A wholesaler of handling equipment supplies hire depots and delivery firms. Their crews take boilers, safes, copiers and vending machines into buildings without lifts, often two people to a van. They need a battery-powered stair-climbing transport cart that carries the load up and down straight stairs without anyone bearing its weight, and rolls by hand on floors and landings. One trained operator walks with it.

The load must stay safely balanced on the stair, and the cart must hold still when power fails or the stop button is pressed. It must fold for the van. Loads are lashed on, with their centre over the middle of the deck. Depots swap batteries between carts and replace worn parts themselves, with common tools.

| Need | Target or limit |
|---|---|
| Volume | 600 a year |
| Payload | 250 kg |
| Own mass | 75 kg at most |
| Stairs | 25 to 33°, nosings up to 340 mm apart along the slope |
| Height of load's centre above deck | 200 to 700 mm |
| Climbing speed, full load | at least 0.15 m/s along the slope |
| Supply and drive | 48 V, 500 W |
| Running time under load | 0.6 h |
| Folded size | within 1150 × 800 × 700 mm |
| Landing to turn on | 1300 × 1300 mm |
| Load footprint | at least 600 × 450 mm; loads up to 1000 mm wide supported |
| Load on each side overhang | 600 N |
| Push grip | takes 500 N; height adjusts by at least 200 mm |
| Door sill, struck at full load | 20 mm, no lasting bend |
| Sealing | IP33 |

The designer's answer:

**What the stair demands**

I allow 85 kg for the cart, so 335 kg climbs. On 33° the slope pulls 335 × 9.81 × sin 33° = 1,790 N. Nosings 340 mm apart make steps 340 × sin 33° = 185 mm high. On floors, the hard case is a 100 mm wheel striking a 20 mm sill: the push is 1.33 times the wheel's load.

**1. Two long tracks**

A truck on stepping wheels is lighter, but the operator balances it. With the load's centre 700 mm up and 5° off balance, that is 2,450 N × 0.7 m × sin 5° = 150 N m, on a stair. Tracks rest on at least two nosings and need no balancing.

The load's plumb line needs a nosing on both sides of it at all times, so each half of the straight run must exceed 340 mm. The run is 765 mm, or 382 mm each way, which leaves the line 42 mm of freedom. The nose rises at 28°. With the cart on its wheels, the belt leaves its drive pulley about 250 mm above the floor, higher than the first step.

**2. A deck that tilts**

On a fixed deck 250 mm above the nosings, a centre 700 mm higher moves 950 × tan 33° = 617 mm downhill, past the end of the run. So the deck hinges near the nose and lifts at the tail through 40°. On a 33° stair that reaches 20° past level, toward the backrest. A load centred 200 mm up then lands 17 mm from the run's middle; higher loads need less lean. A gyroscope holds the angle.

The actuator works hardest from closed: 2,450 N × 0.37 m / 0.19 m = 4.8 kN, about 5.3 kN with the deck's weight. It is rated 6 kN, and its screw locks itself.

**3. Wheels that get out of the way**

Steering by the tracks needs a motor for each. Turning on the spot takes about 0.6 × 3,286 N × 0.765 m / 4 = 377 N m, or 990 N at each belt, and scrapes the landing. Two 262 mm gearmotors don't fit end to end in the 330 mm between the nose plates either.

So one shaft drives both tracks, and the cart turns on four wheels. Two casters hang from the deck's tail and rise with it. Two fixed wheels sit on an arm with its own 6 kN actuator. With half the weight on the arm, that needs 1,640 N × 0.32 m / 0.135 m = 3.9 kN, and about 5.3 kN at a sill.

**4. Drive across the nose**

Friction of 0.2 on the slide rails adds 551 N. At the pulley's 39.8 mm pitch radius the tracks need 2,341 N × 0.0398 m = 93 N m. The 500 W motor gives 1.59 N m at 3,000 rpm. Through 60:1 and 25:21, less 14 % loss, that is over 97 N m; the peak is 140.

The shaft has to reach both pulleys, so the motor lies beside it. Gears at 57.5 mm centres leave 1.5 mm between the 80 mm motor and the shaft's 32 mm coupling sleeve. The tooth force is 97 / 0.03125 / cos 20° = 3.3 kN. Two bearings beside the pinion take it, so the gearbox gives torque only.

The spring brake holds 2 × 60 × 25/21 = 143 N m against the load's 71. It acts on the tracks only: on its wheels the cart needs casters with brakes, which aren't in the model yet. Downhill, a resistor takes up to 57² / 8.2 = 396 W.

**5. Belts on plain rails**

Rows of small rollers would save most of the 22 N m of friction, but a nosing can press the belt in between them. A continuous HDPE rail backs it along the straight run, and an acetal shoe along the nose. The belts are bought: polyurethane, T10 teeth, steel cords, with a guide rib that runs in grooves. Each pulls 1.2 kN, and 1.8 kN at peak. The nose cover stays 5 mm behind the belts' backs, so that only belts touch the stair.

**6. Deck, side supports and backrest**

The deck is a 3 mm aluminium plate bonded to a steel tube frame, 700 mm long and 516 mm wide, or 652 mm at its tail. Each side support slides out 202 mm on two 25 × 2 stainless tubes. With 600 N along its tray's outer edge, each tube bends by 300 N × 292 mm = 88 N m, or 114 MPa. The two supports' tubes pass each other, so each still fills its 280 mm guide when drawn out.

The backrest folds onto the deck. Raised, it is held by a screwed knob in each upright, 58 mm from the hinge: 500 N × 1,044 / 58 / 2 = 4.5 kN each, or 78 MPa in the M10 stud.

**7. Power and leads**

The 48 V, 10 Ah pack slides onto a blade plug on the backrest. The stop button cuts the contactor and the brake's feed together. The controller lies under the deck, so its gyroscope moves with the load. Leads loop freely at both hinges, and run along a beam to the actuators.

**Making, at 600 a year**

- Frames: sawn tube and laser-cut plate, welded and painted. This needs jigs but no dies, and plates can carry their own slots and holes. Pin holes are reamed in pairs after welding.
- Covers and boxes: laser-cut, then folded or rolled.
- Shafts, axles and bosses: turned. Gears: hobbed, case-hardened, and ground in the bore.
- Motor plate: its bores are cut in one set-up, which fixes the gears' distance.
- Rollers: turned acetal. Rails: sawn and routed.
- Grip, battery case and guides: moulded, with draft and even walls.
- Bought: belts, gearmotor, actuators, wheels, casters, bearings, knobs, switches, cells.

**Assembly and service**

1. Weld and paint track frame, arm, deck and backrest; press in the bushes.
2. Fit rails, shoes and bend rollers; slide the finished drive in from the nose tip.
3. Draw the idlers in, slip the belts on from the sides, then fit press rollers, outer nose plates and bearing plates. Tension both belts alike.
4. Fit cover, guards, arm and actuators.
5. Pin on the deck, bolt on the backrest, lay the leads, insert the pack.

A worn belt comes off sideways, but only after the support arm, guard, bearing plate, outer nose plate and press roller are out. Besides keys and spanners, that takes circlip pliers and a bearing puller; the buyer must say whether depots have them.

**Check against the brief**

| Target | Verdict |
|---|---|
| 600 a year | Not shown: cutting, welding and turning suit it, but the cost of six moulds must be worked out |
| 250 kg | To be tested: 97 N m against 93, only 4 % spare, which a rail friction of 0.25 would use up; the gears would then need a higher ratio |
| 75 kg own mass | Missed: estimated 86 kg with the pack, 83 without, and the casters and wider soles that the sill needs, with 3 mm walls in the slide tubes, would make it 88 kg. Aluminium in the track frame, guards and trays might save most of the 13 kg, at a price, if its welds bear the load; the deck's frame and legs must stay steel, as welded aluminium yields at less than half of the legs' 302 MPa. Would the buyer pay it and allow the rest, or take 88 kg? |
| Stairs, height of load's centre | Met by calculation on the flight, if the lean suits the load's height: with the centre 200 mm up, 17 mm from the run's middle, of 42 allowed. How the controller learns that height, and the tip over the top nosing, are still to be worked out; then to be tested on stairs |
| 0.15 m/s | To be tested with the payload: 250 mm a turn × 42 rpm = 0.175 m/s |
| 48 V, 500 W | Met: 48 V pack, motor rated 500 W |
| 0.6 h | To be tested: 480 Wh / 625 W = 0.77 h at 80 % motor efficiency |
| Folded size | Met: about 990 × 706 × 604 mm |
| Landing | To be tested: about 1105 mm long with the backrest raised and the handle drawn out, so it fits, but turning takes shunting |
| Footprint, wide loads | Met: 700 × 516 mm; 1104 mm between the drawn-out lips |
| 600 N on each side | Met only if spread along the tray: 114 MPa in the slide tubes, of stainless 304's 210. All on one tube, it gives 227 MPa; a 3 mm wall, not in the model yet, would make that 171 |
| Grip | Travel met: 232 mm. 500 N to be tested: 121 MPa in the handle, but 4.5 kN on the slotted 3 mm back of each hinge bracket, whose bending must be worked out first |
| 20 mm sill | Missed: 302 MPa in the caster legs, of 355, but about 160 N m on each caster's M12 stem, or 160,000 / 109 = 1,470 MPa, which no bolt steel stands. Casters with a bolted top plate must replace them, on soles 80 mm wide. Four M8 screws 80 mm apart along the cart would take 160,000 / 80 / 2 = 1,000 N each, or 27 MPa. Still to be worked out are a caster whose fork and swivel head stand the 160 N m, and a way in for its screws past the nut of its axle; then to be tested |
| IP33 | Missed: the 4 mm vents under the motor, 3 mm corner gaps in the controller box's floor and the gaps round the leads in its 16 mm grommets admit a 2.5 mm wire. They must be narrowed, screened or sealed, then tested |

Weak spots:

- Steps 210 mm high on 33° put nosings 386 mm apart, more than half the run, so the cart would nod.
- A load centred behind the deck's middle, or a steeper stair, can exhaust the deck's tilt. The cart could then tip back. On too steep a stair the controller only lets it back down; a misplaced load it can't sense, so a yellow line from each side shows the crew the deck's middle. A load over 500 mm wide hides the line, so the crew must measure: its centre belongs 350 mm from the deck's tail edge. This hazard stays open until a way to sense a misplaced load, or to catch the cart, is worked out.
- The deck slopes 4.5° toward the backrest on floors.
- No one can push a full load slowly over a 20 mm sill; the tracks have to do it.
- The lock knobs are taken out and moved by hand when the backrest is raised.
- The leads have no plugs at the hinges, so changing those of the backrest means drawing them through the tubes.
- The resistor is rated 150 W continuous; a thermal switch stops the cart if long descents overheat it. That can strand a load in mid-flight, so the controller adds up the resistor's heat, keeps the sum while it is off, and starts no descent from a landing above 100 °C; the crew waits there. In mid-flight it still lets the cart down, after a pause or off too steep a stair. The 50 K left below the switch's 150 °C are three flights at 16 K. A single flight longer than those three could still stop the cart. If the buyer has such flights, the resistor must be larger.

**Stems that bend**

The model that follows still has the stemmed casters, without brakes. They hold up its release, and so does the open hazard of tipping back. Its track frame, guards and trays are still steel; the mass waits for the buyer's answer.

design.py (build123d, millimetres) builds the pieces and their assembly, and ends with product, the parts list, where each made piece names the folder of its shop programs. Its other words: bodies: what moves as one, the first standing still; joins: how the copies of a body hold; joints: a tree, each at 0 in the pose drawn; after: joints that move first; holds_by: the pair that keeps a setting, or hand, or load; stops: copies that meet at the end of a range; loops: pins that close a linkage; couples: gears, screws, belts and cables; rolls: how it runs on the floor; cables: drawn only; order: each copy with the way it comes from, and how far; show: about six seconds of the product at work; along: threaded on before the wire is fixed; beside: lies by the product; in_place: wound, tied or threaded where it sits; carries: the load of its use; yearly: how many are made in a year; spec: the ratings, loads, sizes and flows of such a product; drives: what moves each axis; tools: tool points with their payload; unit: two parts of one bought reducer or screw. Part 1 of 4:

FILE: design.py
from functools import cache
from math import acos, asin, atan2, cos, degrees, dist, hypot, pi, radians, sin, tan

from build123d import *


SIDES = (-1, 1)  # near, far; widths named *_y are measured from the middle of the cart


def turned(x, z, angle, about=(0, 0)):
    """The point (x, z) turned anticlockwise and carried to about."""
    c, s = cos(radians(angle)), sin(radians(angle))
    return about[0] + x * c - z * s, about[1] + x * s + z * c


# ---- Support arm: origin on its pivot, x up the leg
wheel_d, wheel_w, wheel_hub_w, wheel_bore = 100, 32, 38, 10
arm_angle, arm_y, leg_z, wheel_x = 40, 265, 137, -302
arm_range = (-12, 38)
square_30 = (30, 30, 2)  # tube: across, high, wall
fork_t, fork_base_x, fork_play = 4, -242, 0.4
arm_plate_t, arm_plate_x, arm_back_x, arm_back_lean = 3, -180, 14, 5
arm_crease_z, arm_crease_step = (70, 88), 4
arm_tube_d, arm_tube_wall, arm_tube_x = 30, 8, 11  # the wall bears the actuator's thrust
doubler_d, doubler_wall, doubler_y = 35, 2.4, (-150, 70)  # a sleeve carries the cranks, where the cross tube is bent most
arm_boss_d, arm_boss_y, arm_bush = 30, (222.5, 279), (20, 23, 20)  # bush: bore, outside, length
arm_stub_d, arm_cap_d, arm_cap_t, end_play = 16, 26, 6, 0.5
arm_shim_t = 1  # under each cap; changed to suit the welded arm
crank_pin = (47, 171)

# ---- Track frame: origin on the arm's pivot, x along the beams toward the tail
pivot_x, beam_slope = 544, 8.5
pivot_z = wheel_d / 2 - turned(wheel_x, leg_z, arm_angle)[1]
track_y, belt_w = 190, 38
beam_x, beam_mitres = (-316, 372), (22, -35)  # the mitres carry the underside on toward the rollers
square_40, tail_tube = (40, 40, 2), (40, 40, 3)
beam_in, beam_out = track_y - square_40[0] / 2, track_y + square_40[0] / 2
plate_t, fork_plate_t, guard_t = 5, 3, 1.5
nut_hole_d, nut_room_d, nut_l, nut_sunk = 6, 8, 8, 0.4  # rivet nuts M4 give thin walls their threads
inner_y = beam_in - plate_t
mid_cross_x, tail_cross_x = -215, 332
sleeve_d, sleeve_y = 25, (168, 221)
rail_t, rail_x, rail_ramp, rail_screws = 8, (-325, 388), (4, 30), range(-290, 351, 106)  # it runs up to the bend roller and the drawn-in idler; ramp: length, angle
shaft_at, nose_angle = (-481, 82), 28
belt_pitch, belt_body, tooth_h, tooth_w, cord_depth = 10, 3, 2.5, (5.3, 3.5), 0.93  # inner teeth: section T10, ISO 17396
lug_pitch, lug_h, lug_w, lug_l = 25, 7.5, (12, 3), 24  # the lugs leave a plain land along each edge for the press roller
rib_w, rib_h, rib_groove_w, rib_groove_h = 8, 5, 9.5, 5  # guide rib K8 inside the belt, and its groove in shoe, pulley and rollers
rail_groove_w = 11.5  # wider, for the screws' countersinks
pulley_teeth, pulley_d, groove_h, groove_w = 25, 77.7, 2.6, (6.6, 4.2)
belt_inside = -square_40[1] / 2 - rail_t
idler_d, bend_roller_d, press_roller_d, press_waist_d, press_rim_w = 72, 50, 60, 44, 6.5  # with flexible cords, T10 bends round 50 either way
idler_at = (419.5, belt_inside + idler_d / 2)
press_roller_at = (-341, 60)
shoe_z = tooth_h - pulley_d / 2
bend_roller_z = belt_inside + bend_roller_d / 2
bend_roller_at = (shaft_at[0] + (shoe_z + bend_roller_d / 2 + (shaft_at[1] - bend_roller_z) * cos(radians(nose_angle))) / sin(radians(nose_angle)), bend_roller_z)
roller_bearing, shim_t, axle_collar_d, axle_hole_d, bend_socket = (12, 28, 8), 1, 16, 12.2, 3  # 6001
tail_fork_x, tail_fork_h, tension_travel = 295, 52, 8
block_size, block_x, tension_screw_l = 16, (360, 390), 60  # the longest stock set screw, a little short
cap_d, cap_flats, cap_t, cap_socket = 28, 22, 14, 8
guard_top, guard_bottom, guard_inner_bottom, guard_end_x, guard_tail_r = 60, -30, 22, 436, 40
raised_edge_z = -24  # of nose plates and tail forks: 9.5 behind the belts' backs, which a nosing presses in by 5 past the rails' ends
seam = ((-311, 89), (-262, -30))  # where the nose plates meet the beam guards
hood_tip, hood_r, hood_end_z = (-482, 139), 40, 62
guard_screws, pad_size = ((-254, -7), (311, -7), (328, 25)), 20
nose_screws, boss_d, boss_hole_d = ((-309, -10), (-279, -10)), 12, 12.2  # bosses
deck_pivot, ear_r, ear_base_x = (-374, 121), 19, (-398, -329)
pin_d, pin_hole_d, eye_w, lug_gap, lug_t, lug_r = 12, 12.1, 24, 25, 5, 14
pin_head, pin_clip = (15, 3), (9, 1.1)  # DIN 6799
pivot_boss_d, pivot_boss_l, pivot_bush_d = 24, 22, 16  # 1.5 short of each lug, which takes up the welded frames' errors
ties_x, harness_z = (-130, 110, 240), 6.5
resistor_size, resistor_y, resistor_screw_y, resistor_tab_t = (215, 40, 20), -25, 101, 1.5  # on the middle cross tube
cutout_x, cutout_d, cutout_h = 60, 16, 10  # its thermal switch
arm_ram_y, arm_ram_at, deck_ram_y, deck_ram_at = -75, (266, 101), 60, (486, 85)

# ---- Nose: origin on the drive shaft, x down the nose
bearing_plate_r, bearing_plate_l, bearing_plate_t = 33, 80, 12
bearing_plate_screws = [(x, z) for z in (-15, 15) for x in (50, 70)]
posts, post_d = (*bearing_plate_screws[:2], (98, -4)), 12
shoe_x, shoe_w, shoe_h, shoe_bevel, shoe_ramp = (24, 145), 39.5, 42, 35, (10, 30)  # its ends reach under pulley and roller; ramp: length, angle
shaft_bearing, gear_bearing, seat_grip, shaft_grip = (17, 35, 10), (25, 47, 12), 0.02, 0.01  # 6003; 6005
pulley_bore, gear_bore, spacer_d, shaft_end_y = 20, 25.03, 22, 230
shaft_shim_t, motor_shim_t, motor_hole_d = 0.5, 1, 7  # shims are moved or changed to suit the welded frame
shaft_d, near_shaft_d = 28, 25  # two stubs, each turned from one bar
shaft_tube_d, shaft_tube_y, shaft_tube_l = 32, 61, 70  # a bored and keyed sleeve couples them, so that no weld bends the shaft
bearing_y = beam_out + plate_t + bearing_plate_t - shaft_bearing[2]
shaft_clip, gear_clip = (16.2, 1), (23.9, 1.2)  # groove and thickness, DIN 471
pulley_key, gear_key, pinion_key = (6, 6, 28), (8, 7, 28), (6, 6, 32)  # DIN 6885 A
module, wheel_teeth, pinion_teeth, gear_w, backlash, gear_hub = 2.5, 25, 21, 28, 0.25, (31, 4)
motor_plate_y, motor_plate_x, motor_plate_screws = 103, (-32, 108), (-24, 2, 44)
gear_y = motor_plate_y + gear_bearing[2] + gear_hub[1]
gear_key_y = gear_y + (gear_w - gear_hub[1]) / 2
motor_lift, gear_distance = 8, module * (wheel_teeth + pinion_teeth) / 2
motor_at = turned(gear_distance, 0, motor_lift)
motor_d, gearbox_l, motor_l, brake_l, gearbox_ratio = 80, 105, 115, 42, 60
gearbox_pilot, gearbox_circle, gearbox_shaft, gearbox_screw_l = (50, 3), 70, (20, 45), 60
pinion_bearing, pinion_bore, pinion_collar = (30, 47, 9), 20.05, (34, 1)  # a 6906 on each side takes the tooth force; the gearbox's shaft slides in and gives torque only
pinion_ball_d, pinion_seat_d = 4.8, pinion_bearing[1] + 0.03  # the outer rings slide in, and are set with retaining compound
housing_bore, housing_floor, housing_boss, housing_lip_d, pinion_float = 59, 5, (56, 6), 42, 0.2
dowel, dowel_hole, head_way_d = (5, 20), (5.02, 10), 11  # ISO 2338, and its hole in the housing
nose_tube, nose_tube_z, motor_bracket = (20, 50, 2), -10, (72, 36)
cover_t, cover_r, cover_lift, cover_rise, cover_l = 1.5, 37.5, 2.5, 11, 126  # lifted off the shaft's axis: its underside lies 5 behind the belts' backs, its screws 3
cover_screws_y, cover_tab, cover_tab_x = (-90, 0, 90), (20, 15, 10), 112

# ---- Actuators: origin on the rear pin, x toward the rod's eye
ram_rod_d, ram_piston, ram_tube_d = 28, (36, 20), 50
arm_ram_l, arm_motor_y = 241, -47
arm_motor = ((20, 0), (20, 20), (30, 34), (52, 41), (222, 35), (238, 22), (238, 0))  # along, radius
deck_ram_l, deck_motor_y, deck_motor_d, deck_motor_l = 405, -72, 70, 215
ram_gearbox_x, ram_gearbox_y, ram_gearbox_h = (18, 58), (-112, 32), 80

# ---- Deck: origin under the head tube, x toward the tail
deck_slope, deck_range = 4.5, (0, 40)
deck_axis, pivot_lug_r = (-6, -5), 11  # the hinge lies 8 under the rails, so that reamer and pins go in straight from the sides
deck_x, deck_top, deck_t, deck_y, deck_tail_y, deck_corner_r = (18, 718), 31, 3, 258, 326, 50
square_25, flat_50, head_tube = (25, 25, 2), (50, 25, 2), (50, 75, 2)
rail_tube = (25, 25, 3)  # side rails and stringer links share the legs' moment: 235 MPa as 250 kg go over a sill of 20
frame_top = deck_top - deck_t
frame_z, frame_bottom = frame_top - square_25[1] / 2, frame_top - square_25[1]
head_x, head_top = deck_x[0] - head_tube[0], frame_top + head_tube[1]
rail_y, stringer_y, shoulder_x, skirt_t = deck_y - square_25[0] / 2, 60, 577, 3
tail_bar_x, tail_bar_y, deck_eye_y = deck_x[1] - skirt_t - square_25[0] / 2, 262, 185
lift_pin = (432, -24)
cheek_t, cheek_end_x, cheek_notches, cheek_screws = 2, 104, (41, 90), ((11, 9), (21, 16))
leg_y, leg_x = deck_tail_y - square_30[0] / 2, shoulder_x + square_30[1] / 2
caster_h, caster_trail, caster_x, caster_stem = 130, 35, -42, (12, 20)
line_size, line_y = (25, 200, 0.5), 150  # a strip from each side shows the deck's middle
sole_t, foot_size, foot_tube, gusset_size, foot_plate_t = 12, (76, 86), (30, 55, 2), 50, 1.5
guide_tube, slide_d, slide_wall, slide_y, guide_end_y = (30, 30, 2), 25, 2, (-235, 350), -20  # drawn out, each tube still fills its guide, 280 long
slide_x = {-1: (130, 544), 1: (160, 514)}  # the far support's tubes pass between the near one's
slide_z, support_travel, slide_knob_y, stop_head_d = frame_bottom - guide_tube[1] / 2, 202, 233, 7
support_l, support_y, tray_t, lip_t, lip_z, lip_r = 464, (261, 353), 2, 3, (10, 84), 28
saddle_tube, saddle_bolts_y = (28, 28, 2), (285, 330)
tray_top = slide_z + slide_d / 2 + saddle_tube[1] + tray_t
box_x, box_y, box_floor, box_t, box_screws_x = (180, 404), (74, 232), -17, 2, (200, 384)
board_size, board_t, board_holes, standoff_l = (200, 130), 1.6, [(x, y) for x in (-95, 0, 95) for y in (-60, 60)], 8
cable_hole_d, cable_slot_w, head_holes_y, box_holes_y = 20, 10, (-118, 108), (-58, -32, -6)
board_plugs = {"supply": (-90, -6), "motor": (-51, -52), "deck": (12.5, -50), "arm": (62.5, -50), "hall": (-53, 56), "panel": (-22, 56), "deck hall": (28, 56), "arm hall": (48, 56), "resistor": (80, 11), "cutout": (-79, 58)}

# ---- Backrest: origin on its hinge, x toward the handle, z away from the deck
hinge_at, hinge_hole_d, fold_angle = (-2, 120), 10.1, 6
hinge_pin_d, hinge_head, hinge_thread = 10, (14, 5), (8, 12)  # head: across flats, high
hinge_washer = (10.5, 18, 1.6)  # two locate the near upright in its bracket; the far one floats
upright, upright_y, upright_z, upright_x = (20, 40, 2), 158, 6, (-6.5, 672)
upright_in, upright_top = upright_y - upright[0] / 2, upright_z + upright[1] / 2
upright_bottom = upright_top - upright[1]
bracket_t, bracket_play, bracket_top, bracket_back = 3, 4, 68, head_x - hinge_at[0]
bracket_edge = ((-2, bracket_top), (19, 9), (20, head_top - hinge_at[1]))
back_lean = degrees(asin((-bracket_back - bracket_t) / hypot(upright_top, bracket_top)) - atan2(upright_top, bracket_top))  # past square, where the upright meets the bracket's top
back_range = (0, round(fold_angle + 90 + back_lean, 2))
plug_weld_x, plug_t, plug_face_x, plug_l = 68, 15, -10, 80
lock_d, lock_x, lock_way_d, park_z = 10, 58, 11, 15  # the lock knob is screwed into the raised upright at lock_x; folded, it is kept in a nut at park_z
lock_z = turned(lock_x, upright_top, 90 + back_lean)[1]
lock_depth, lock_slot_l = 30, 15  # the slot in the bracket lets the upright lie 2 to either side
rung, rung_x = (20, 20, 2), 122
handle_d, handle_wall, handle_y, handle_r, handle_travel = 25, 2, 153, 60, 232
handle_z = upright_top + guide_tube[1] / 2
handle_x, handle_knee_x, handle_rise, handle_reach = 300, 708, 50, 162
clamp_x, clamp_knobs_x = (548, upright_x[1]), (561, 653)
handle_stops = ((clamp_x[0] - handle_travel - stop_head_d / 2, 1), (clamp_x[1] + stop_head_d / 2, -1))  # a screw's head meets each end of the sleeve: place, outward or inward
knob_d, knob_head_h, knob_hub, knob_lobes = 54, 13, (18, 11), 7
lock_head_h, lock_hub, lock_collar_t = 16, (20, 8), 3
clamp_stud_l, lock_stud_l, slide_stud_l = 20, 30, 14
eye_bolts_x, eye_ring, eye_sleeve_d, eye_hole_d = (163, 544), (33, 6.5), 14, 14.25  # sleeves
spare_holes = [(x, upright_z + z) for x in (391, 462) for z in (-15, 15)]
top_box_x, top_box_t, top_box_lip, lid_t, lid_y = (573, upright_x[1]), 2, 17, 1.5, 137
lid_screws = [(582, y) for y in (-128, 0, 128)]
lid_tail_screws, contactor_screws_x = [(663, y) for y in (-128, 128)], (617, 646)
stop_button_y, mode_hole_d, mode_buttons = 98, 10.2, [(y, upright_z + z) for y in (15, 45) for z in (-8, 8)]
fuse_at, fuse_screw_x, lead_post_x, harness_holes_x, bumper_x = (622, 70), 22, 131, (92, 620), 660
screw_spacer, spacer_hole_d, base_cable_d = (4.3, 6), 6.2, 11  # spacers let screws clamp through the uprights
grip_l, grip_d, grip_waist_d, grip_screw_y, run_button_y = 125, 41, 37, 44, 44
wall, draft = 2.5, 1.5  # of the mouldings
base_x, base_h, base_screws_z, base_ear = 181, 18, (-12, 12), (21, 12)
battery_guide_x, battery_guide, battery_guide_screws, battery_rib = 301, (141, 28, 10), 61, (-43, 10, 5, 8)  # rib: start, end, gap, height
rib_flare = (12, 4)  # the ribs open toward the pack: length, each side
strap_x, strap_w, strap_t, strap_slot = 351, 30, 3, (122, 30, 10)  # slot: across, length, width
catch_x, catch_size, catch_ramps = 28, (13, 8, 3.5), (50, 25)  # a nose on each guide clicks over the end of the pack's fin; ramps: holding, lead-in
tongue_x, tongue_w, tongue_slot = (26.5, 55), 10, 1.5  # the nose gives 2.5 on this tongue: the pack goes in with 30 N and is pulled out by its loop with 70
pack_size, pack_depths, pack_r, pack_fin, pack_loop = (185, 254), (18, 56), 14, 10, (110, 46, 14)
channel_w, channel_h, channel_lean = 146, 25, 6  # between the two humps of the pack's back
corner_screws, middle_screws = ([(a * x, b * y) for a in SIDES for b in SIDES] for x, y in ((70, 104), (76, 45)))
pack_seat_z, pack_well_d, pack_boss_l, pack_switch_at, pack_switch_d, gauge_at, gauge_size = 3, 9, 14, (-98, 32), 12, (98, 28), (30, 14, 2)
cell_block, cell_pad = (132, 190, 41), (120, 120, 4.5)  # 13 x 3 cells of size 18650 in two layers; the case squeezes the pad to 3
pack_at = (560, 640)

# ---- Where the links stand
FRAME = Pos(pivot_x, 0, pivot_z) * Rot(0, beam_slope, 0)
NOSE = FRAME * Pos(shaft_at[0], 0, shaft_at[1]) * Rot(0, nose_angle, 0)
COVER = NOSE * Pos(0, 0, cover_lift)
ARM = Pos(pivot_x, 0, pivot_z) * Rot(0, -arm_angle, 0)
PIVOT = FRAME * Pos(deck_pivot[0], 0, deck_pivot[1]) * Rot(0, -beam_slope - deck_slope, 0)
DECK = PIVOT * Pos(-deck_axis[0], 0, -deck_axis[1])
LEGS = DECK * Pos(leg_x, 0, frame_bottom) * Rot(0, deck_slope, 0)
HINGE = DECK * Pos(hinge_at[0], 0, hinge_at[1])
BACK = HINGE * Rot(0, fold_angle, 0)
grip_at = turned(handle_reach, 0, handle_rise, (handle_knee_x, handle_z))
GRIP = BACK * Pos(grip_at[0], 0, grip_at[1])
BOX = DECK * Pos(sum(box_x) / 2, sum(box_y) / 2, box_floor)
BOARD = BOX * Pos(0, 0, standoff_l)
BASE = BACK * Pos(base_x, 0, upright_z) * Rot(0, 90, 0)
PACK = Pos(*pack_at, pack_size[0] / 2) * Rot(0, -90, 0) * Rot(-90, 0, 0)
leg_l = LEGS.position.Z - caster_h - sole_t

FLAT, ACROSS = Rot(90, 0, 0), Rot(0, 0, 90)  # a plate stood up in the side view; a tube laid across the cart
OUT = {s: Rot(-90 * s, 0, 0) for s in SIDES}  # z points outward on that side
UP, DOWN, TAILWARD, NOSEWARD = Rot(0, 0, 0), Rot(180, 0, 0), Rot(0, 90, 0), Rot(0, -90, 0)


def at(link, point, y=0):
    """The place of a side-view point of a link, y across."""
    return link * Pos(point[0], y, point[1])


def plate(link, y, thickness, point=(0, 0)):
    """The place of a flat piece that stands in the side view, with its middle at y."""
    return at(link, point, y + thickness / 2) * FLAT


def ram(rear, front):
    """The place of an actuator between its two pins, and their distance."""
    span = front.position - rear.position
    return Pos(rear.position) * Rot(0, -degrees(atan2(span.Z, span.X)), 0), span.length


def ram_length(pivot, rear, front, angle):
    """The distance of an actuator's pins when the link has turned anticlockwise by angle."""
    arm, far = front.position - pivot.position, rear.position - pivot.position
    return dist(turned(arm.X, arm.Z, angle), (far.X, far.Z))


arm_pins = at(FRAME, arm_ram_at, arm_ram_y), at(ARM, crank_pin, arm_ram_y)
deck_pins = at(FRAME, deck_ram_at, deck_ram_y), at(DECK, lift_pin, deck_ram_y)
(ARM_RAM, arm_ram_span), (DECK_RAM, deck_ram_span) = ram(*arm_pins), ram(*deck_pins)
arm_stroke = [int(ram_length(ARM, *arm_pins, -a) - arm_ram_span) for a in reversed(arm_range)]
deck_stroke = [int(ram_length(PIVOT, *deck_pins, a) - deck_ram_span) for a in deck_range]


# ======== Features that many pieces share

BOTTOM, TOP = (Align.CENTER, Align.CENTER, Align.MIN), (Align.CENTER, Align.CENTER, Align.MAX)
CLEAR = {3: 3.4, 4: 4.5, 5: 5.5, 6: 6.6, 8: 9, 10: 10.5}  # clearance holes; tapped holes are drawn at the thread's size
SINK = {4: 9.2, 6: 13.5, 8: 18}  # countersinks for ISO 10642
X, Y, Z = Vector(1, 0, 0), Vector(0, 1, 0), Vector(0, 0, 1)


def holes(d, points, into=-Z, depth=None, sink=None):
    """Holes from the given points of a face, right through unless a depth is given."""
    with Locations(*[Plane(origin=p, z_dir=-into) for p in points]):
        if sink:
            CounterSinkHole(d / 2, sink / 2, depth, counter_sink_angle=90)
        else:
            Cylinder(d / 2, depth or 2000, align=TOP if depth else Align.CENTER, mode=Mode.SUBTRACT)


def circles(d, points, mode=Mode.SUBTRACT):
    with Locations(*points):
        Circle(d / 2, mode=mode)


def outline(*corners):
    """A face through corners (x, y), or (x, y, radius) where it is rounded."""
    face = Face(Wire.make_polygon([c[:2] for c in corners]))
    face = face if face.normal_at().Z > 0 else -face
    for x, y, r in (c for c in corners if len(c) > 2):
        face = face.fillet_2d(r, [face.vertices().sort_by_distance((x, y, 0))[0]])
    return face


def folded(t, r, *points):
    """The section of sheet t thick whose middle runs through points, bent at an inside radius r."""
    flanks = []
    for side in SIDES:
        ways = [(Vector(b) - Vector(a)).normalized() for a, b in zip(points, points[1:])]
        flank = [tuple(Vector(points[0]) + Z.cross(ways[0]) * side * t / 2)[:2]]
        for p, a, b in zip(points[1:], ways, ways[1:]):
            corner = Vector(p) + Z.cross(a + b) / (1 + a.dot(b)) * side * t / 2
            flank.append((corner.X, corner.Y, r if a.cross(b).Z * side > 0 else r + t))
        flanks.append([*flank, tuple(Vector(points[-1]) + Z.cross(ways[-1]) * side * t / 2)[:2]])
    return outline(*flanks[0], *reversed(flanks[1]))


def corner_r(section):
    return section[2] + 1


def tube(section, start, end):
    """Rectangular tube along x."""
    w, h, t = section
    with BuildSketch(Plane.YZ.offset(start)) as ring:
        RectangleRounded(w, h, corner_r(section))
        RectangleRounded(w - 2 * t, h - 2 * t, corner_r(section) - t, mode=Mode.SUBTRACT)
    extrude(ring.sketch, end - start)


def mitre(x, angle, keep):
    """A saw cut through the axis at x, leaning toward +x with height; keep is -1 or 1, the side that stays."""
    split(bisect_by=Plane(origin=(x, 0, 0), z_dir=Vector(1, 0, -tan(radians(angle))) * keep))


def turn(*profile, mode=Mode.ADD):
    """A solid of revolution about z through corners (radius, z)."""
    revolve(Plane.XZ * outline(*profile), Axis.Z, mode=mode)


def ring(d, bore, length, edge=0.5):
    """The half section of a ring that stands on z = 0, with broken edges."""
    r, b = d / 2, bore / 2
    inside = [(b + edge, length), (b, length - edge), (b, edge), (b + edge, 0)] if bore else [(0, length), (0, 0)]
    return [(r - edge, 0), (r, edge), (r, length - edge), (r - edge, length), *inside]


def keyway(bore, key):
    """A hub's keyway, DIN 6885, toward +x."""
    with Locations((keyway_depth(bore, key) / 2, 0, 0)):
        Box(keyway_depth(bore, key), key[0], 200, mode=Mode.SUBTRACT)


def key_floor(d, key):
    return d / 2 - {5: 3, 6: 3.5, 8: 4}[key[0]]


def keyway_depth(d, key):
    return key_floor(d, key) + key[1] + 0.3


def key_seat(d, key, z):
    """A shaft's keyway, DIN 6885 A, toward +x."""
    with BuildSketch(Plane.YZ.offset(key_floor(d, key))) as seat:
        with Locations((0, z)):
            SlotOverall(key[2], key[0], rotation=90)
    extrude(seat.sketch, d, mode=Mode.SUBTRACT)


# ======== Track frame

def nose(x, z):
    """A point of the nose in the frame's side view."""
    return turned(x, z, -nose_angle, shaft_at)


def on_seam(z):
    (x0, z0), (x1, z1) = seam
    return x0 + (x1 - x0) * (z - z0) / (z1 - z0)


def on_hood(x):
    return hood_tip[1] + (seam[0][1] - hood_tip[1]) * (x - hood_tip[0]) / (seam[0][0] - hood_tip[0])


@cache
def make_beam():
    with BuildPart() as part:
        tube(square_40, beam_x[0] - 20, beam_x[1] + 20)
        for end, angle, s in zip(beam_x, beam_mitres, SIDES):
            mitre(end, angle, -s)
        holes(sleeve_d, [(0, 0, 0)], Y)
        holes(boss_hole_d, [(x, 0, z) for x, z in nose_screws], Y)
        holes(nut_room_d, [(x, 0, z) for x, z in guard_screws[:2]], Y)
        holes(nut_hole_d, [(x, 0, -square_40[1] / 2) for x in rail_screws], Z, 5)
    return part.part


@cache
def make_beam_boss():  # gives a screw of the nose plate its thread
    with BuildPart() as part:
        Cylinder(boss_d / 2, square_40[0], align=TOP)
        holes(6, [(0, 0, 0)], -Z, 16)
    return part.part


@cache
def make_middle_cross_tube():
    with BuildPart() as part:
        tube(square_40, -beam_in, beam_in)
        holes(nut_hole_d, [(resistor_y + s * resistor_screw_y, square_40[0] / 2, 0) for s in SIDES], -Y, 5)
    return part.part


@cache
def make_tail_cross_tube():
    half = beam_in - fork_plate_t
    with BuildPart() as part:
        tube(tail_tube, -half, half)
        holes(10, [(s * (half - block_size / 2), 0, idler_at[1]) for s in SIDES], Y)  # way for the inner tension screws and their key
    return part.part


motor_screws_y, nose_tube_top, motor_plate_end = motor_plate_y + gear_bearing[2] / 2, nose_tube_z + nose_tube[1] / 2, motor_plate_x[1] - motor_shim_t


@cache
def make_nose_cross_tube():
    with BuildPart() as part:
        tube(nose_tube, -inner_y, inner_y)
        holes(motor_hole_d, [(motor_screws_y, nose_tube[0] / 2, z - nose_tube_z) for z in motor_plate_screws[:2]], -Y, 5)
        holes(head_way_d, [(motor_screws_y, -nose_tube[0] / 2, z - nose_tube_z) for z in motor_plate_screws[:2]], Y, 5)  # the heads pass the first wall
        holes(nut_hole_d, [(y, 0, -nose_tube[1] / 2) for y in cover_screws_y], Z, 5)
    return part.part


@cache
def make_motor_bracket():  # keeps the gears' thrust from twisting the motor plate, and shuts their room
    with BuildPart() as part:
        with BuildSketch():
            Rectangle(*motor_bracket, align=(Align.MAX, Align.MIN))
            circles(motor_hole_d, [(motor_screws_y - inner_y, motor_plate_screws[2] - nose_tube_top)])
        extrude(amount=plate_t)
    return part.part


def nose_side(skirt):
    """The side of the nose, down to skirt below the shaft."""
    knee = nose((shaft_at[1] - raised_edge_z - skirt * cos(radians(nose_angle))) / sin(radians(nose_angle)), -skirt)
    return outline(hood_tip, (*seam[0], hood_r), seam[1], (*knee, 60), nose(0, -skirt), shaft_at)


@cache
def make_inner_nose_plate():
    with BuildPart() as part:
        with BuildSketch():
            add(nose_side(cover_r + cover_t - cover_lift))
            circles(2 * (cover_r + cover_t), [nose(0, cover_lift)], Mode.ADD)
            add(outline((ear_base_x[0], on_hood(ear_base_x[0]) - 10), (deck_pivot[0] - ear_r, deck_pivot[1]), turned(ear_r, 0, 30, deck_pivot), (ear_base_x[1], on_hood(ear_base_x[1]) - 10)))
            circles(2 * ear_r, [deck_pivot], Mode.ADD)
            with Locations(nose(-30, 0)):
                SlotCenterToCenter(60, shaft_d + 3, rotation=-nose_angle, mode=Mode.SUBTRACT)  # the drive slides in from the tip
            circles(pivot_boss_d + 0.2, [deck_pivot])
            circles(CLEAR[6], [nose(*p) for p in posts])
            circles(axle_hole_d, [bend_roller_at])
            circles(CLEAR[8], [press_roller_at])
        extrude(amount=plate_t)
    return part.part


def outer_nose_plate(side):
    with BuildPart() as part:
        with BuildSketch():
            add(nose_side(bearing_plate_r))
            circles(2 * bearing_plate_r, [shaft_at], Mode.ADD)
            circles(26, [shaft_at])
            circles(CLEAR[6], [nose(*p) for p in posts])
            circles(5, [nose(*p) for p in bearing_plate_screws[2:]])
            circles(CLEAR[8], [press_roller_at])
            circles(CLEAR[6], nose_screws)
        extrude(amount=plate_t)
        holes(axle_hole_d, [(*bend_roller_at, plate_t if side > 0 else 0)], -Z * side, bend_socket + 0.5)
    return part.part


@cache
def make_near_nose_plate():
    return outer_nose_plate(-1)


@cache
def make_far_nose_plate():
    return outer_nose_plate(1)


@cache
def make_nose_hood():
    top, corner, end = (Vector(p) for p in (hood_tip, seam[0], (on_seam(hood_end_z), hood_end_z)))
    a, b = (-Z.cross(way.normalized()) * guard_t / 2 for way in (corner - top, end - corner))
    middle = top + a, corner + (a + b) / (1 + a.normalized().dot(b.normalized())), end + b
    with BuildPart() as part:
        extrude(folded(guard_t, hood_r - guard_t, *middle), square_40[0])
    return part.part


@cache
def make_pivot_boss():
    with BuildPart() as part:
        turn(*ring(pivot_boss_d, pivot_bush_d, pivot_boss_l))
    return part.part


@cache
def make_arm_sleeve():
    length, neck, r, b = sleeve_y[1] - sleeve_y[0], beam_out - sleeve_y[0], sleeve_d / 2 - 0.05, arm_stub_d / 2
    with BuildPart() as part:
        turn((b + 0.5, 0), (r - 0.5, 0), (r, 0.5), (r, neck), (arm_boss_d / 2, neck), (arm_boss_d / 2, length - 0.5), (arm_boss_d / 2 - 0.5, length), (b + 1, length), (b, length - 1), (b, 0.5))
    return part.part


@cache
def make_tail_fork():  # the slot runs out at the tip, so that the idler goes in with its axle
    (x, z), r = idler_at, idler_at[1] - guard_bottom
    low, high = z - tail_fork_h / 2, z + tail_fork_h / 2
    with BuildPart() as part:
        with BuildSketch():
            add(outline((tail_fork_x, low, 3), (tail_cross_x, low), (block_x[0] - 10, raised_edge_z, 5), (x, raised_edge_z), (x, z + r), (block_x[1] - 8, z + r, 5), (block_x[0], high), (tail_fork_x, high, 3)))
            circles(2 * r, [idler_at], Mode.ADD)
            with Locations((x, raised_edge_z)):
                Rectangle(2 * r, r, align=(Align.CENTER, Align.MAX), mode=Mode.SUBTRACT)
            with Locations((idler_at[0] - tension_travel + 25, idler_at[1])):
                SlotCenterToCenter(50, roller_bearing[0] + 0.3, mode=Mode.SUBTRACT)
            circles(nut_hole_d, guard_screws[1:])
        extrude(amount=fork_plate_t)
    return part.part


@cache
def make_tension_block():
    with BuildPart() as part:
        Box(block_x[1] - block_x[0], block_size, block_size)
        holes(8, [(0, 0, 0)], X)
    return part.part


@cache
def make_guard_pad():
    with BuildPart() as part:
        with BuildSketch():
            RectangleRounded(pad_size, pad_size, 3)
            circles(nut_hole_d, [(0, 0)])
        extrude(amount=fork_plate_t)
    return part.part


@cache
def make_cover_tab():
    with BuildPart() as part:
        Box(*cover_tab, align=TOP)
        holes(4, [(0, 0, 0)])
    return part.part


def ram_lug(pin, *corners):
    """A plate that is threaded on the tail cross tube and carries an actuator's rear pin."""
    with BuildPart() as part:
        with BuildSketch():
            add(outline(*corners))
            circles(2 * lug_r, [pin], Mode.ADD)
            with Locations((tail_cross_x, 0)):
                RectangleRounded(tail_tube[0] + 0.3, tail_tube[1] + 0.3, corner_r(tail_tube), mode=Mode.SUBTRACT)
            circles(pin_hole_d, [pin])
        extrude(amount=lug_t)
    return part.part


@cache
def make_arm_ram_lug():
    return ram_lug(arm_ram_at, turned(lug_r, 0, 195, arm_ram_at), (tail_cross_x - 30, -28, 8), (tail_cross_x + 30, -28, 8), (tail_cross_x + 30, 28, 10), turned(lug_r, 0, 45, arm_ram_at))


@cache
def make_deck_ram_lug():
    x, z = deck_ram_at
    return ram_lug(deck_ram_at, (tail_cross_x - 30, -28, 8), (tail_cross_x + 30, -28, 8), (tail_cross_x + 50, -6, 20), (x + lug_r, -6, 42), (x + lug_r, z), (x - lug_r, z), (x - lug_r - 6, 40, 8), (tail_cross_x - 30, 40, 12))


def beam_guard(side):
    """A channel over the returning belt: deep outside, shallow inside, open round the idler."""
    outer, inner, top = beam_out + fork_plate_t + guard_t / 2 - track_y, beam_in - fork_plate_t - 0.5 - guard_t / 2 - track_y, guard_top - guard_t / 2
    bend_z, block_top = guard_top - 3 * guard_t, idler_at[1] + block_size / 2 + 4
    with BuildPart() as part:
        extrude(Plane.YZ * folded(guard_t, guard_t, (side * outer, guard_bottom), (side * outer, top), (side * inner, top), (side * inner, guard_inner_bottom)), 500, both=True)
        with BuildSketch(Plane.XZ):
            front, notch = on_seam(bend_z) + 1.5, block_x[0] - 4
            add(outline((front, guard_top), (front, bend_z), (seam[1][0] + 1.5, guard_bottom), (notch, guard_bottom, 3), (notch, block_top, 3), (idler_at[0], block_top), (guard_end_x - 10, guard_top - 18), (guard_end_x, bend_z), (guard_end_x, guard_top)))
            circles(2 * guard_tail_r, [idler_at])
            with Locations((0, -20)):
                SlotCenterToCenter(40, arm_boss_d + 8, rotation=90, mode=Mode.SUBTRACT)
        extrude(amount=50, both=True, mode=Mode.INTERSECT)
        holes(CLEAR[4], [(x, side * (outer + guard_t / 2), z) for x, z in guard_screws], -Y * side, guard_t)
    return part.part


@cache
def make_near_beam_guard():
    return beam_guard(-1)


@cache
def make_far_beam_guard():
    return beam_guard(1)


@cache
def make_nose_cover():
    r, rise = cover_r + cover_t, cover_rise
    with BuildPart() as part:
        with BuildSketch():
            add(outline(turned(0, r + 5, rise), (0, 0), (0, -r - 5), (-2 * r, -r - 5), (-2 * r, r + 5)))
            Circle(r, mode=Mode.INTERSECT)
            Circle(cover_r, mode=Mode.SUBTRACT)
            add(outline((0, -r), (cover_l, -r), (cover_l, -cover_r), (0, -cover_r)))
            add(outline(*(turned(x, z, rise) for x, z in ((0, cover_r), (cover_l, cover_r), (cover_l, r), (0, r)))))
        extrude(amount=inner_y - 0.5, both=True)
        holes(CLEAR[4], [(motor_plate_x[1] + nose_tube[0] / 2, -r, y) for y in cover_screws_y], Y, cover_t)
        holes(CLEAR[4], [(*turned(cover_tab_x, r, rise), s * (inner_y - cover_tab[1] / 2)) for s in SIDES], Vector(turned(0, -1, rise)), cover_t)
        with BuildSketch(Plane.XZ.offset(cover_r)):  # vents under the motor
            with Locations((motor_at[0], 0)), GridLocations(14, 130, 4, 2):
                SlotOverall(80, 4, rotation=90)
        extrude(amount=cover_t, mode=Mode.SUBTRACT)
    return part.part


# ======== Tracks

def rib_groove(z, width=rib_groove_w):
    """The groove for the belt's guide rib, along x in an underside at z."""
    with Locations((0, 0, z)):
        Box(2000, width, rib_groove_h, align=BOTTOM, mode=Mode.SUBTRACT)


def ramps(ends, z, length, angle):
    """A ramp at each end of an underside at z leads the belt's teeth on, whichever way it runs."""
    for end, s in zip(ends, SIDES):
        split(bisect_by=Plane((end - s * length, 0, z), z_dir=Vector(-s * tan(radians(angle)), 0, 1)))


def rail_blank():
    with BuildPart() as part:
        with Locations((sum(rail_x) / 2, 0, 0)):
            Box(rail_x[1] - rail_x[0], belt_w, rail_t)
    return part.part


@cache
def make_slide_rail():
    with BuildPart() as part:
        add(rail_blank())
        ramps(rail_x, -rail_t / 2, *rail_ramp)
        rib_groove(-rail_t / 2, rail_groove_w)
        holes(CLEAR[4], [(x, 0, rib_groove_h - rail_t / 2) for x in rail_screws], Z, rail_t, SINK[4])
    return part.part


def shoe_blank():
    lean, top = shoe_h * tan(radians(shoe_bevel)), shoe_z + shoe_h
    with BuildPart() as part:
        extrude(Plane.XZ * outline((shoe_x[0], shoe_z), (shoe_x[1], shoe_z), (shoe_x[1] - lean, top), (shoe_x[0] + lean, top)), shoe_w / 2, both=True)
    return part.part


@cache
def make_nose_shoe():
    with BuildPart() as part:
        add(shoe_blank())
        ramps(shoe_x, shoe_z, *shoe_ramp)
        rib_groove(shoe_z)
        holes(post_d + 0.2, [(x, 0, z) for x, z in posts], Y)
    return part.part


@cache
def make_nose_post():
    with BuildPart() as part:
        turn(*ring(post_d, 6, square_40[0]))
    return part.part


def waist(d, waist_d, width):
    """The corners of a groove round the middle of a wheel that is as wide as the belt."""
    low, high = (belt_w - width) / 2, (belt_w + width) / 2
    return (d / 2, low), (waist_d / 2, low), (waist_d / 2, high), (d / 2, high)


def roller(d, waist_d, waist_w):
    """A roller with a bearing seat in each end, and a groove round its middle."""
    r, seat, deep = d / 2, roller_bearing[1] / 2 - 0.045, roller_bearing[2]
    half = [(seat - 2, deep), (seat, deep), (seat, 0.5), (seat + 0.5, 0), (r - 0.5, 0), (r, 0.5)]
    with BuildPart() as part:
        turn(*half, *waist(d, waist_d, waist_w), *[(x, belt_w - z) for x, z in reversed(half)])
    return part.part


@cache
def make_idler():
    return roller(idler_d, idler_d - 2 * rib_groove_h, rib_groove_w)


@cache
def make_bend_roller():
    return roller(bend_roller_d, bend_roller_d - 2 * rib_groove_h, rib_groove_w)


@cache
def make_press_roller():  # its rims run on the belt's plain edges, and the lugs pass between them
    return roller(press_roller_d, press_waist_d, belt_w - 2 * press_rim_w)


def roller_axle(half_l):
    """The half section of an axle with a collar between its two bearings."""
    r, collar = roller_bearing[0] / 2, belt_w / 2 - roller_bearing[2]
    half = [(0, half_l), (r - 0.5, half_l), (r, half_l - 0.5), (r, collar), (axle_collar_d / 2, collar)]
    return *half, *[(x, -z) for x, z in reversed(half)]


idler_axle_half = square_40[0] / 2 + fork_plate_t + cap_socket - 3


@cache
def make_idler_axle():
    with BuildPart() as part:
        turn(*roller_axle(idler_axle_half))
        for s in SIDES:
            holes(6, [(0, 0, s * idler_axle_half)], -Z * s, 16)
    return part.part


@cache
def make_bend_axle():
    with BuildPart() as part:
        turn(*roller_axle(square_40[0] / 2 + bend_socket))
    return part.part


@cache
def make_press_axle():
    half_l = square_40[0] / 2
    with BuildPart() as part:
        turn(*roller_axle(half_l))
        holes(8, [(0, 0, 0)])
    return part.part


@cache
def make_axle_cap():
    with BuildPart() as part:
        turn(*ring(cap_d, 0, cap_t))
        Box(cap_flats, cap_d, 2 * cap_t, mode=Mode.INTERSECT)
        holes(roller_bearing[0] + 0.1, [(0, 0, 0)], Z, cap_socket - 2)
        holes(CLEAR[6], [(0, 0, cap_t)], -Z, cap_t, SINK[6])
    return part.part


def belt_path(depth):
    """The belt's line, depth outside the land between its teeth: a straight and an arc for each wheel, starting off the pulley."""
    wheels = [(shaft_at, pulley_d / 2 + depth), (bend_roller_at, bend_roller_d / 2 + tooth_h + depth), (idler_at, idler_d / 2 + tooth_h + depth), (press_roller_at, depth - press_roller_d / 2 - belt_body)]
    runs = []
    for (a, ra), (b, rb) in zip(wheels, wheels[1:] + wheels[:1]):
        heading = degrees(atan2(b[1] - a[1], b[0] - a[0]) - asin((rb - ra) / dist(a, b)))
        runs.append((turned(0, -ra, heading, a), turned(0, -rb, heading, b), heading))
    return [edge for (p, q, heading), (r, _, _) in zip(runs, runs[1:] + runs[:1]) for edge in (Edge.make_line(p, q), Edge.make_tangent_arc(q, turned(1, 0, heading), r))]


belt_l = sum(edge.length for edge in belt_path(cord_depth))
belt_teeth, belt_lugs = round(belt_l / belt_pitch), round(belt_l / lug_pitch)


def belt_places(count, depth):
    """Even steps along the belt's cords, carried to depth; y points inward."""
    places, start, step = [], 0, belt_l / count
    for edge in belt_path(cord_depth):
        while len(places) < count and len(places) * step <= start + edge.length:
            u = (len(places) * step - start) / edge.length
            places.append(Plane(edge @ u, x_dir=edge % u, z_dir=Z).location * Pos(0, cord_depth - depth))
        start += edge.length
    return places


def tooth(widths, height, sunk=0.6):
    foot = widths[0] / 2 + sunk * (widths[0] - widths[1]) / 2 / abs(height)
    return outline((-foot, -sunk * height / abs(height)), (foot, -sunk * height / abs(height)), (widths[1] / 2, height), (-widths[1] / 2, height))


@cache
def make_track_belt():  # the guide rib is drawn square and without its notches
    with BuildPart() as part:
        with BuildSketch():
            add(Face(Wire(belt_path(belt_body)), [Wire(belt_path(0))]))
            with Locations(belt_places(belt_teeth, 0)):
                add(tooth(tooth_w, tooth_h))
        extrude(amount=belt_w)
        with BuildSketch(Plane.XY.offset(belt_w / 2)):
            with Locations(belt_places(belt_lugs, belt_body)):
                add(tooth(lug_w, -lug_h, 1))
        extrude(amount=lug_l / 2, both=True)
        with BuildSketch(Plane.XY.offset(belt_w / 2)):
            add(Face(Wire(belt_path(1)), [Wire(belt_path(-rib_h))]))
        extrude(amount=rib_w / 2, both=True)
    return part.part


# ======== Track drive

def pulley_section():
    with BuildSketch() as section:
        Circle(pulley_d / 2)
        with PolarLocations(pulley_d / 2, pulley_teeth, start_angle=90 + motor_lift):
            add(tooth(groove_w, groove_h), rotation=90, mode=Mode.SUBTRACT)
    return section.sketch


pulley_waist_d = pulley_d - 2 * (rib_groove_h + tooth_h)


@cache
def make_drive_pulley():
    with BuildPart() as part:
        extrude(pulley_section(), belt_w)
        turn(*waist(pulley_d + 2, pulley_waist_d, rib_groove_w), mode=Mode.SUBTRACT)
        bore(pulley_bore, 0, belt_w)
        keyway(pulley_bore, pulley_key)
    return part.part


pulley_y, shaft_clip_y = track_y - belt_w / 2, bearing_y + shaft_bearing[2] + shaft_shim_t
gear_clip_y = gear_y + gear_w
coupling_keys_y = {s: shaft_tube_y + s * shaft_tube_l / 4 for s in SIDES}


def stub_shaft(side):
    """One end of the drive shaft; z is measured from the middle of the cart."""
    r1, r2, r3, clip_y = (shaft_bearing[0] + shaft_grip) / 2, pulley_bore / 2 - 0.01, (gear_bearing[0] + shaft_grip if side > 0 else near_shaft_d) / 2, shaft_clip_y
    tip = side * shaft_tube_y + 0.5
    shoulder = tip + shaft_tube_l / 2
    steps = [(0, shaft_end_y), (r1 - 0.5, shaft_end_y), (r1, shaft_end_y - 0.5), (r1, clip_y + 1.1), (shaft_clip[0] / 2, clip_y + 1.1), (shaft_clip[0] / 2, clip_y), (r1, clip_y),
             (r1, pulley_y + belt_w - 0.5), (r2 - 0.5, pulley_y + belt_w - 0.5), (r2, pulley_y + belt_w - 1), (r2, pulley_y), (r3 - 0.5, pulley_y), (r3, pulley_y - 0.5)]
    if side > 0:
        steps += [(r3, gear_clip_y + 1.3), (gear_clip[0] / 2, gear_clip_y + 1.3), (gear_clip[0] / 2, gear_clip_y), (r3, gear_clip_y), (r3, motor_plate_y), (shaft_d / 2, motor_plate_y)]
    steps += [(steps[-1][0], shoulder), (r2, shoulder), (r2, tip + 1), (r2 - 1, tip), (0, tip)]
    with BuildPart() as part:
        turn(*[(r, side * y) for r, y in steps])
        for z in (side * track_y, coupling_keys_y[side]):
            key_seat(pulley_bore, pulley_key, z)
        if side > 0:
            key_seat(gear_bearing[0], gear_key, gear_key_y)
    return part.part


@cache
def make_near_stub_shaft():
    return stub_shaft(-1)


@cache
def make_far_stub_shaft():
    return stub_shaft(1)


@cache
def make_shaft_tube():
    with BuildPart() as part:
        turn(*ring(shaft_tube_d, pulley_bore, shaft_tube_l))
        keyway(pulley_bore, pulley_key)
    return part.part


@cache
def make_shaft_spacer():
    with BuildPart() as part:
        turn(*ring(spacer_d, shaft_bearing[0] + 0.1, bearing_y - shaft_shim_t - pulley_y - belt_w, 0.3))
    return part.part


@cache
def make_bearing_plate():
    r = bearing_plate_r
    with BuildPart() as part:
        with BuildSketch():
            add(outline((0, -r), (bearing_plate_l, -r, 3), (bearing_plate_l, r, 3), (0, r)))
            Circle(r)
        extrude(amount=bearing_plate_t)
        holes(shaft_bearing[1] - seat_grip, [(0, 0, bearing_plate_t)], -Z, shaft_bearing[2])
        holes(shaft_bearing[1] - 5, [(0, 0, 0)])
        holes(CLEAR[6], [(*p, bearing_plate_t) for p in bearing_plate_screws], -Z, bearing_plate_t, SINK[6])
    return part.part


gearbox_taps, housing_dowels = ([turned(gearbox_circle / 2, 0, angle) for angle in angles] for angles in (range(45, 360, 90), (90, 270)))
gearbox_screws, plate_dowels = ([turned(*p, motor_lift, motor_at) for p in points] for points in (gearbox_taps, housing_dowels))
motor_plate_outline = ((motor_plate_x[0], -32, 30), (20, -34.5, 10), (motor_plate_end, -34.5, 3), (motor_plate_end, 58, 4), (24, 42.5, 20), (motor_plate_x[0], 30, 30))


@cache
def make_motor_plate():  # rides on the drive shaft, so that the gears keep their distance
    t = gear_bearing[2]
    with BuildPart() as part:
        extrude(outline(*motor_plate_outline), t)
        holes(gear_bearing[1] - seat_grip, [(0, 0, 0)])
        holes(pinion_seat_d, [(*motor_at, 0)])
        holes(gearbox_pilot[0], [(*motor_at, t)], -Z, gearbox_pilot[1])
        holes(CLEAR[6], [(*p, 0) for p in gearbox_screws])
        holes(dowel[0], [(*p, 0) for p in plate_dowels])
        holes(6, [(motor_plate_end, z, t / 2) for z in motor_plate_screws], -X, 17)
    return part.part


def gear_section(teeth):
    """Involute teeth of 20 degrees, with a tooth on +x."""
    pitch_r = module * teeth / 2
    base, root, tip = pitch_r * cos(radians(20)), pitch_r - 1.25 * module, pitch_r + module
    involute = lambda r: tan(acos(base / r)) - acos(base / r) if r > base else 0
    half = lambda r: degrees((pi * module / 2 - backlash / 2) / 2 / pitch_r + involute(pitch_r) - involute(r))
    radii = [max(base, root + 1) + (tip - max(base, root + 1)) * k / 5 for k in range(6)]
    edges = []
    for angle in (360 * k / teeth for k in range(teeth)):
        rise, fall = ([turned(r, 0, angle + s * half(r)) for r in radii] for s in SIDES)
        foot = [turned(root, 0, angle + a) for a in (-half(radii[0]) - degrees(0.6 / root), half(radii[0]) + degrees(0.6 / root), 360 / teeth - half(radii[0]) - degrees(0.6 / root))]
        edges += [Edge.make_tangent_arc(rise[0], turned(-1, 0, angle - half(radii[0])), foot[0]), Edge.make_spline(rise), Edge.make_line(rise[-1], fall[-1]),
                  Edge.make_spline(fall), Edge.make_tangent_arc(fall[0], turned(-1, 0, angle + half(radii[0])), foot[1]), Edge.make_line(foot[1], foot[2])]
    return Face(Wire(edges))


def bore(d, start, end):
    """A bore along z with a lead-in at each mouth."""
    turn((0, start), (d / 2 + 0.5, start), (d / 2, start + 0.5), (d / 2, end - 0.5), (d / 2 + 0.5, end), (0, end), mode=Mode.SUBTRACT)


@cache
def make_gear_wheel():
    with BuildPart() as part:
        extrude(gear_section(wheel_teeth), gear_w, dir=Z)
        Cylinder(gear_hub[0] / 2, gear_hub[1], align=TOP)
        bore(gear_bore, -gear_hub[1], gear_w)
        keyway(gear_bearing[0], gear_key)
    return part.part


pinion_seats = (-gear_hub[1] - pinion_bearing[2], gear_w + pinion_collar[1])  # where each bearing begins
pinion_z = (pinion_seats[0], pinion_seats[1] + pinion_bearing[2])


def pinion_hubs(stock=0):
    """The corners of the hub under the teeth and of the one above them, with stock on the bearings' seats."""
    r, collar, (start, end) = (pinion_bearing[0] + shaft_grip) / 2 + stock, pinion_collar[0] / 2, pinion_z
    return ([(r - 0.5 - stock, start), (r, start + 0.5 + stock), (r, -gear_hub[1]), (collar, -gear_hub[1]), (collar, 0)],
            [(collar, gear_w), (collar, pinion_seats[1]), (r, pinion_seats[1]), (r, end - 0.5 - stock), (r - 0.5 - stock, end)])


@cache
def make_pinion():
    lower, upper = pinion_hubs()
    with BuildPart() as part:
        extrude(gear_section(pinion_teeth), gear_w, dir=Z)
        turn((0, pinion_z[0]), *lower, *upper, (0, pinion_z[1]))
        bore(pinion_bore, *pinion_z)
        keyway(gearbox_shaft[0], pinion_key)
    return part.part


housing_room = gear_hub[1] + pinion_seats[1]
housing_rim, housing_window_d = housing_room + housing_floor, module * (wheel_teeth + 2) + 3


def housing_section():
    r, seat, boss, lip = motor_d / 2, pinion_seat_d / 2, housing_boss[0] / 2, housing_lip_d / 2
    stop, top = housing_room + pinion_bearing[2] + pinion_float, housing_rim + housing_boss[1]
    return [(r, 0), (r, housing_rim), (boss, housing_rim), (boss, top - 0.5), (boss - 0.5, top), (lip, top), (lip, stop), (seat, stop), (seat, housing_room + 0.5), (seat + 0.5, housing_room),
            (housing_bore / 2, housing_room), (housing_bore / 2, 0)]


@cache
def make_pinion_housing():  # a cup over the pinion holds its outer bearing; the wheel reaches in through a window
    with BuildPart() as part:
        turn(*housing_section())
        holes(housing_window_d, [(-gear_distance, 0, 0)], Z, housing_room)
        holes(CLEAR[6], [(*p, 0) for p in gearbox_taps])
        holes(dowel_hole[0], [(*p, 0) for p in housing_dowels], Z, dowel_hole[1])
    return part.part


# ======== Support arm

arm_in, arm_out = arm_y - square_30[0] / 2, arm_y + square_30[0] / 2
arm_top = leg_z + square_30[1] / 2


def arm_back(z):
    return arm_back_x + z * tan(radians(arm_back_lean))

def arm_triangle():
    with BuildSketch() as side:
        add(outline((9, 9), (arm_back(9), 9), (arm_back(arm_top), arm_top), (arm_plate_x, arm_top), (arm_plate_x, arm_top - square_30[1]), (-7, -10)))
        Circle(arm_boss_d / 2 + 0.1, mode=Mode.SUBTRACT)
    return side.sketch


@cache
def make_arm_inner_plate():
    with BuildPart() as part:
        extrude(arm_triangle(), arm_plate_t)
    return part.part


def arm_outer_plate(side):
    """The triangle, with a shallow joggle along the leg."""
    y, step = side * arm_plate_t / 2, side * arm_crease_step
    with BuildPart() as part:
        extrude(Plane.YZ * folded(arm_plate_t, arm_plate_t, (y - step, -20), (y - step, arm_crease_z[0]), (y, arm_crease_z[1]), (y, arm_top)), 200, both=True)
        extrude(Plane.XZ * arm_triangle(), 20, both=True, mode=Mode.INTERSECT)
    return part.part


@cache
def make_near_arm_plate():
    return arm_outer_plate(-1)


@cache
def make_far_arm_plate():
    return arm_outer_plate(1)


@cache
def make_arm_back_strip():
    half, start, slant = square_30[0] / 2, 9, cos(radians(arm_back_lean))
    edge = [(start, half - arm_crease_step), ((arm_crease_z[0] + 2) / slant, half - arm_crease_step), ((arm_crease_z[1] + 2) / slant, half), (arm_top / slant - 0.3, half)]
    with BuildPart() as part:
        extrude(outline((start + 2, -half), (edge[-1][0], -half), *reversed(edge[1:]), (start + 2, edge[0][1])), arm_plate_t / 2, both=True)
    return part.part


@cache
def make_arm_leg():
    with BuildPart() as part:
        tube(square_30, fork_base_x, 50)
        mitre(arm_back(leg_z) - arm_plate_t / cos(radians(arm_back_lean)), arm_back_lean, -1)
    return part.part


fork_y = (wheel_hub_w + fork_play + fork_t) / 2


@cache
def make_fork_cheek():  # a pair makes the wheel's fork, which is too deep to fold in one
    reach, r = fork_base_x - wheel_x, square_30[1] / 2
    with BuildPart() as part:
        extrude(folded(fork_t, fork_t, (reach - fork_t / 2, 0), (reach - fork_t / 2, fork_y), (-r, fork_y)), r, both=True)
        with BuildSketch(Plane.XZ):
            with Locations((reach, 0)):
                SlotCenterToCenter(2 * reach, 2 * r)
            Circle(wheel_bore / 2 + 0.15, mode=Mode.SUBTRACT)
        extrude(amount=2 * fork_y, both=True, mode=Mode.INTERSECT)
    return part.part


@cache
def make_arm_cross_tube():
    with BuildPart() as part:
        with BuildSketch():
            Circle(arm_tube_d / 2)
            Circle(arm_tube_d / 2 - arm_tube_wall, mode=Mode.SUBTRACT)
        extrude(amount=arm_in - arm_plate_t, both=True)
    return part.part


@cache
def make_arm_doubler():
    with BuildPart() as part:
        with BuildSketch():
            Circle(doubler_d / 2)
            Circle(doubler_d / 2 - doubler_wall, mode=Mode.SUBTRACT)
        extrude(amount=doubler_y[1] - doubler_y[0])
    return part.part


@cache
def make_arm_crank():
    hub = (arm_tube_x, leg_z)
    with BuildPart() as part:
        with BuildSketch():
            span, r = dist(hub, crank_pin), doubler_d / 2 + 5
            heading, lean = degrees(atan2(crank_pin[1] - hub[1], crank_pin[0] - hub[0])), degrees(acos((r - lug_r) / span))
            add(outline(turned(r, 0, heading + lean, hub), turned(lug_r, 0, heading + lean, crank_pin), turned(lug_r, 0, heading - lean, crank_pin), turned(r, 0, heading - lean, hub)))
            circles(2 * r, [hub], Mode.ADD)
            circles(2 * lug_r, [crank_pin], Mode.ADD)
            circles(doubler_d + 0.3, [hub])
            circles(pin_hole_d, [crank_pin])
        extrude(amount=lug_t)
    return part.part


@cache
def make_arm_boss():
    with BuildPart() as part:
        turn(*ring(arm_boss_d, arm_bush[1], arm_boss_y[1] - arm_boss_y[0]))
    return part.part


arm_cap_y = arm_boss_y[1] + arm_shim_t + end_play
arm_axle_z = (sleeve_y[0] + 0.5 - sleeve_y[1], arm_cap_y - sleeve_y[1])


@cache
def make_arm_axle():
    stub, journal, (start, end) = arm_stub_d / 2 - 0.015, arm_bush[0] / 2 - 0.04, arm_axle_z
    with BuildPart() as part:
        turn((0, start), (stub - 1, start), (stub, start + 1), (stub, 0), (journal - 0.5, 0), (journal, 0.5), (journal, end - 0.5), (journal - 0.5, end), (0, end))
        holes(8, [(0, 0, start)], Z, 22)
        holes(8, [(0, 0, end)], -Z, 22)
    return part.part


@cache
def make_arm_cap():
    with BuildPart() as part:
        turn(*ring(arm_cap_d, 0, arm_cap_t))
        holes(CLEAR[8], [(0, 0, arm_cap_t)], -Z, arm_cap_t, SINK[8])
    return part.part


pin_grip = lug_gap + 2 * lug_t + end_play


@cache
def make_clevis_pin():  # an E-clip sits in the groove at the end of its grip
    r, rim, head, neck, groove = pin_d / 2 - 0.03, pin_head[0] / 2, pin_head[1], pin_clip[0] / 2, pin_grip + pin_clip[1] + 0.2
    with BuildPart() as part:
        turn((0, head), (rim - 0.5, head), (rim, head - 0.5), (rim, 0), (r, 0), (r, -pin_grip), (neck, -pin_grip), (neck, -groove), (r, -groove), (r, -groove - 2), (r - 1, -groove - 3), (0, -groove - 3))
    return part.part


# ======== Deck

lift_beam_x = lift_pin[0] - flat_50[0] / 2


@cache
def make_side_rail():
    half = rail_tube[1] / 2
    with BuildPart() as part:
        tube(rail_tube, head_x, shoulder_x)
        holes(nut_hole_d, [(x, 0, -half) for x in box_screws_x], Z, 5)
        holes(nut_hole_d, [(x, 0, z - frame_z) for x, z in cheek_screws], Y)
    return part.part


@cache
def make_stringer():
    half = square_25[1] / 2
    with BuildPart() as part:
        tube(square_25, head_x, lift_beam_x)
        holes(nut_hole_d, [(x, 0, -half) for x in box_screws_x], Z, 5)
    return part.part


@cache
def make_stringer_link():  # carries the stringer on from the lift beam to the leg beam
    with BuildPart() as part:
        tube(square_25, lift_beam_x + flat_50[0], shoulder_x)
    return part.part


@cache
def make_head_tube():
    with BuildPart() as part:
        tube(head_tube, -deck_y, deck_y)
        holes(cable_hole_d, [(head_holes_y[0], 0, head_tube[1] / 2)], -Z, 5)
        holes(cable_hole_d, [(head_holes_y[1], 0, -head_tube[1] / 2)], Z, 5)
    return part.part


@cache
def make_lift_beam():
    with BuildPart() as part:
        tube(flat_50, square_25[0] - deck_y, deck_y - square_25[0])
    return part.part


@cache
def make_leg_beam():
    with BuildPart() as part:
        tube(flat_50, skirt_t - deck_tail_y, deck_tail_y - skirt_t)
    return part.part


@cache
def make_tail_link():
    with BuildPart() as part:
        tube(square_25, 0, tail_bar_x - square_25[0] / 2 - shoulder_x - flat_50[0])
    return part.part


@cache
def make_tail_bar():
    with BuildPart() as part:
        tube(square_25, -tail_bar_y, tail_bar_y)
        holes(eye_hole_d, [(s * deck_eye_y, 0, 0) for s in SIDES], Y)
    return part.part


def eye_sleeve(length):  # keeps a lashing eye's nut from crushing the tube
    with BuildPart() as part:
        Cylinder(eye_sleeve_d / 2, length)
        holes(CLEAR[8], [(0, 0, 0)])
    return part.part


@cache
def make_deck_eye_sleeve():
    return eye_sleeve(square_25[0])


@cache
def make_deck_skirt():
    x, y = deck_x[1] - shoulder_x - skirt_t / 2, deck_tail_y - skirt_t / 2
    with BuildPart() as part:
        extrude(folded(skirt_t, deck_corner_r - skirt_t, (0, -y), (x, -y), (x, y), (0, y)), square_25[1] / 2, both=True)
        holes(CLEAR[8], [(x, s * deck_eye_y, 0) for s in SIDES], X)
    return part.part


@cache
def make_deck_plate():  # bonded to the frame with elastic adhesive, which leaves its top plain
    half = [(deck_x[0], deck_y), (shoulder_x, deck_y, 2), (shoulder_x, deck_tail_y, 2), (deck_x[1], deck_tail_y, deck_corner_r)]
    with BuildPart() as part:
        extrude(outline(*half, *[(c[0], -c[1], *c[2:]) for c in reversed(half)]), deck_t)
    return part.part
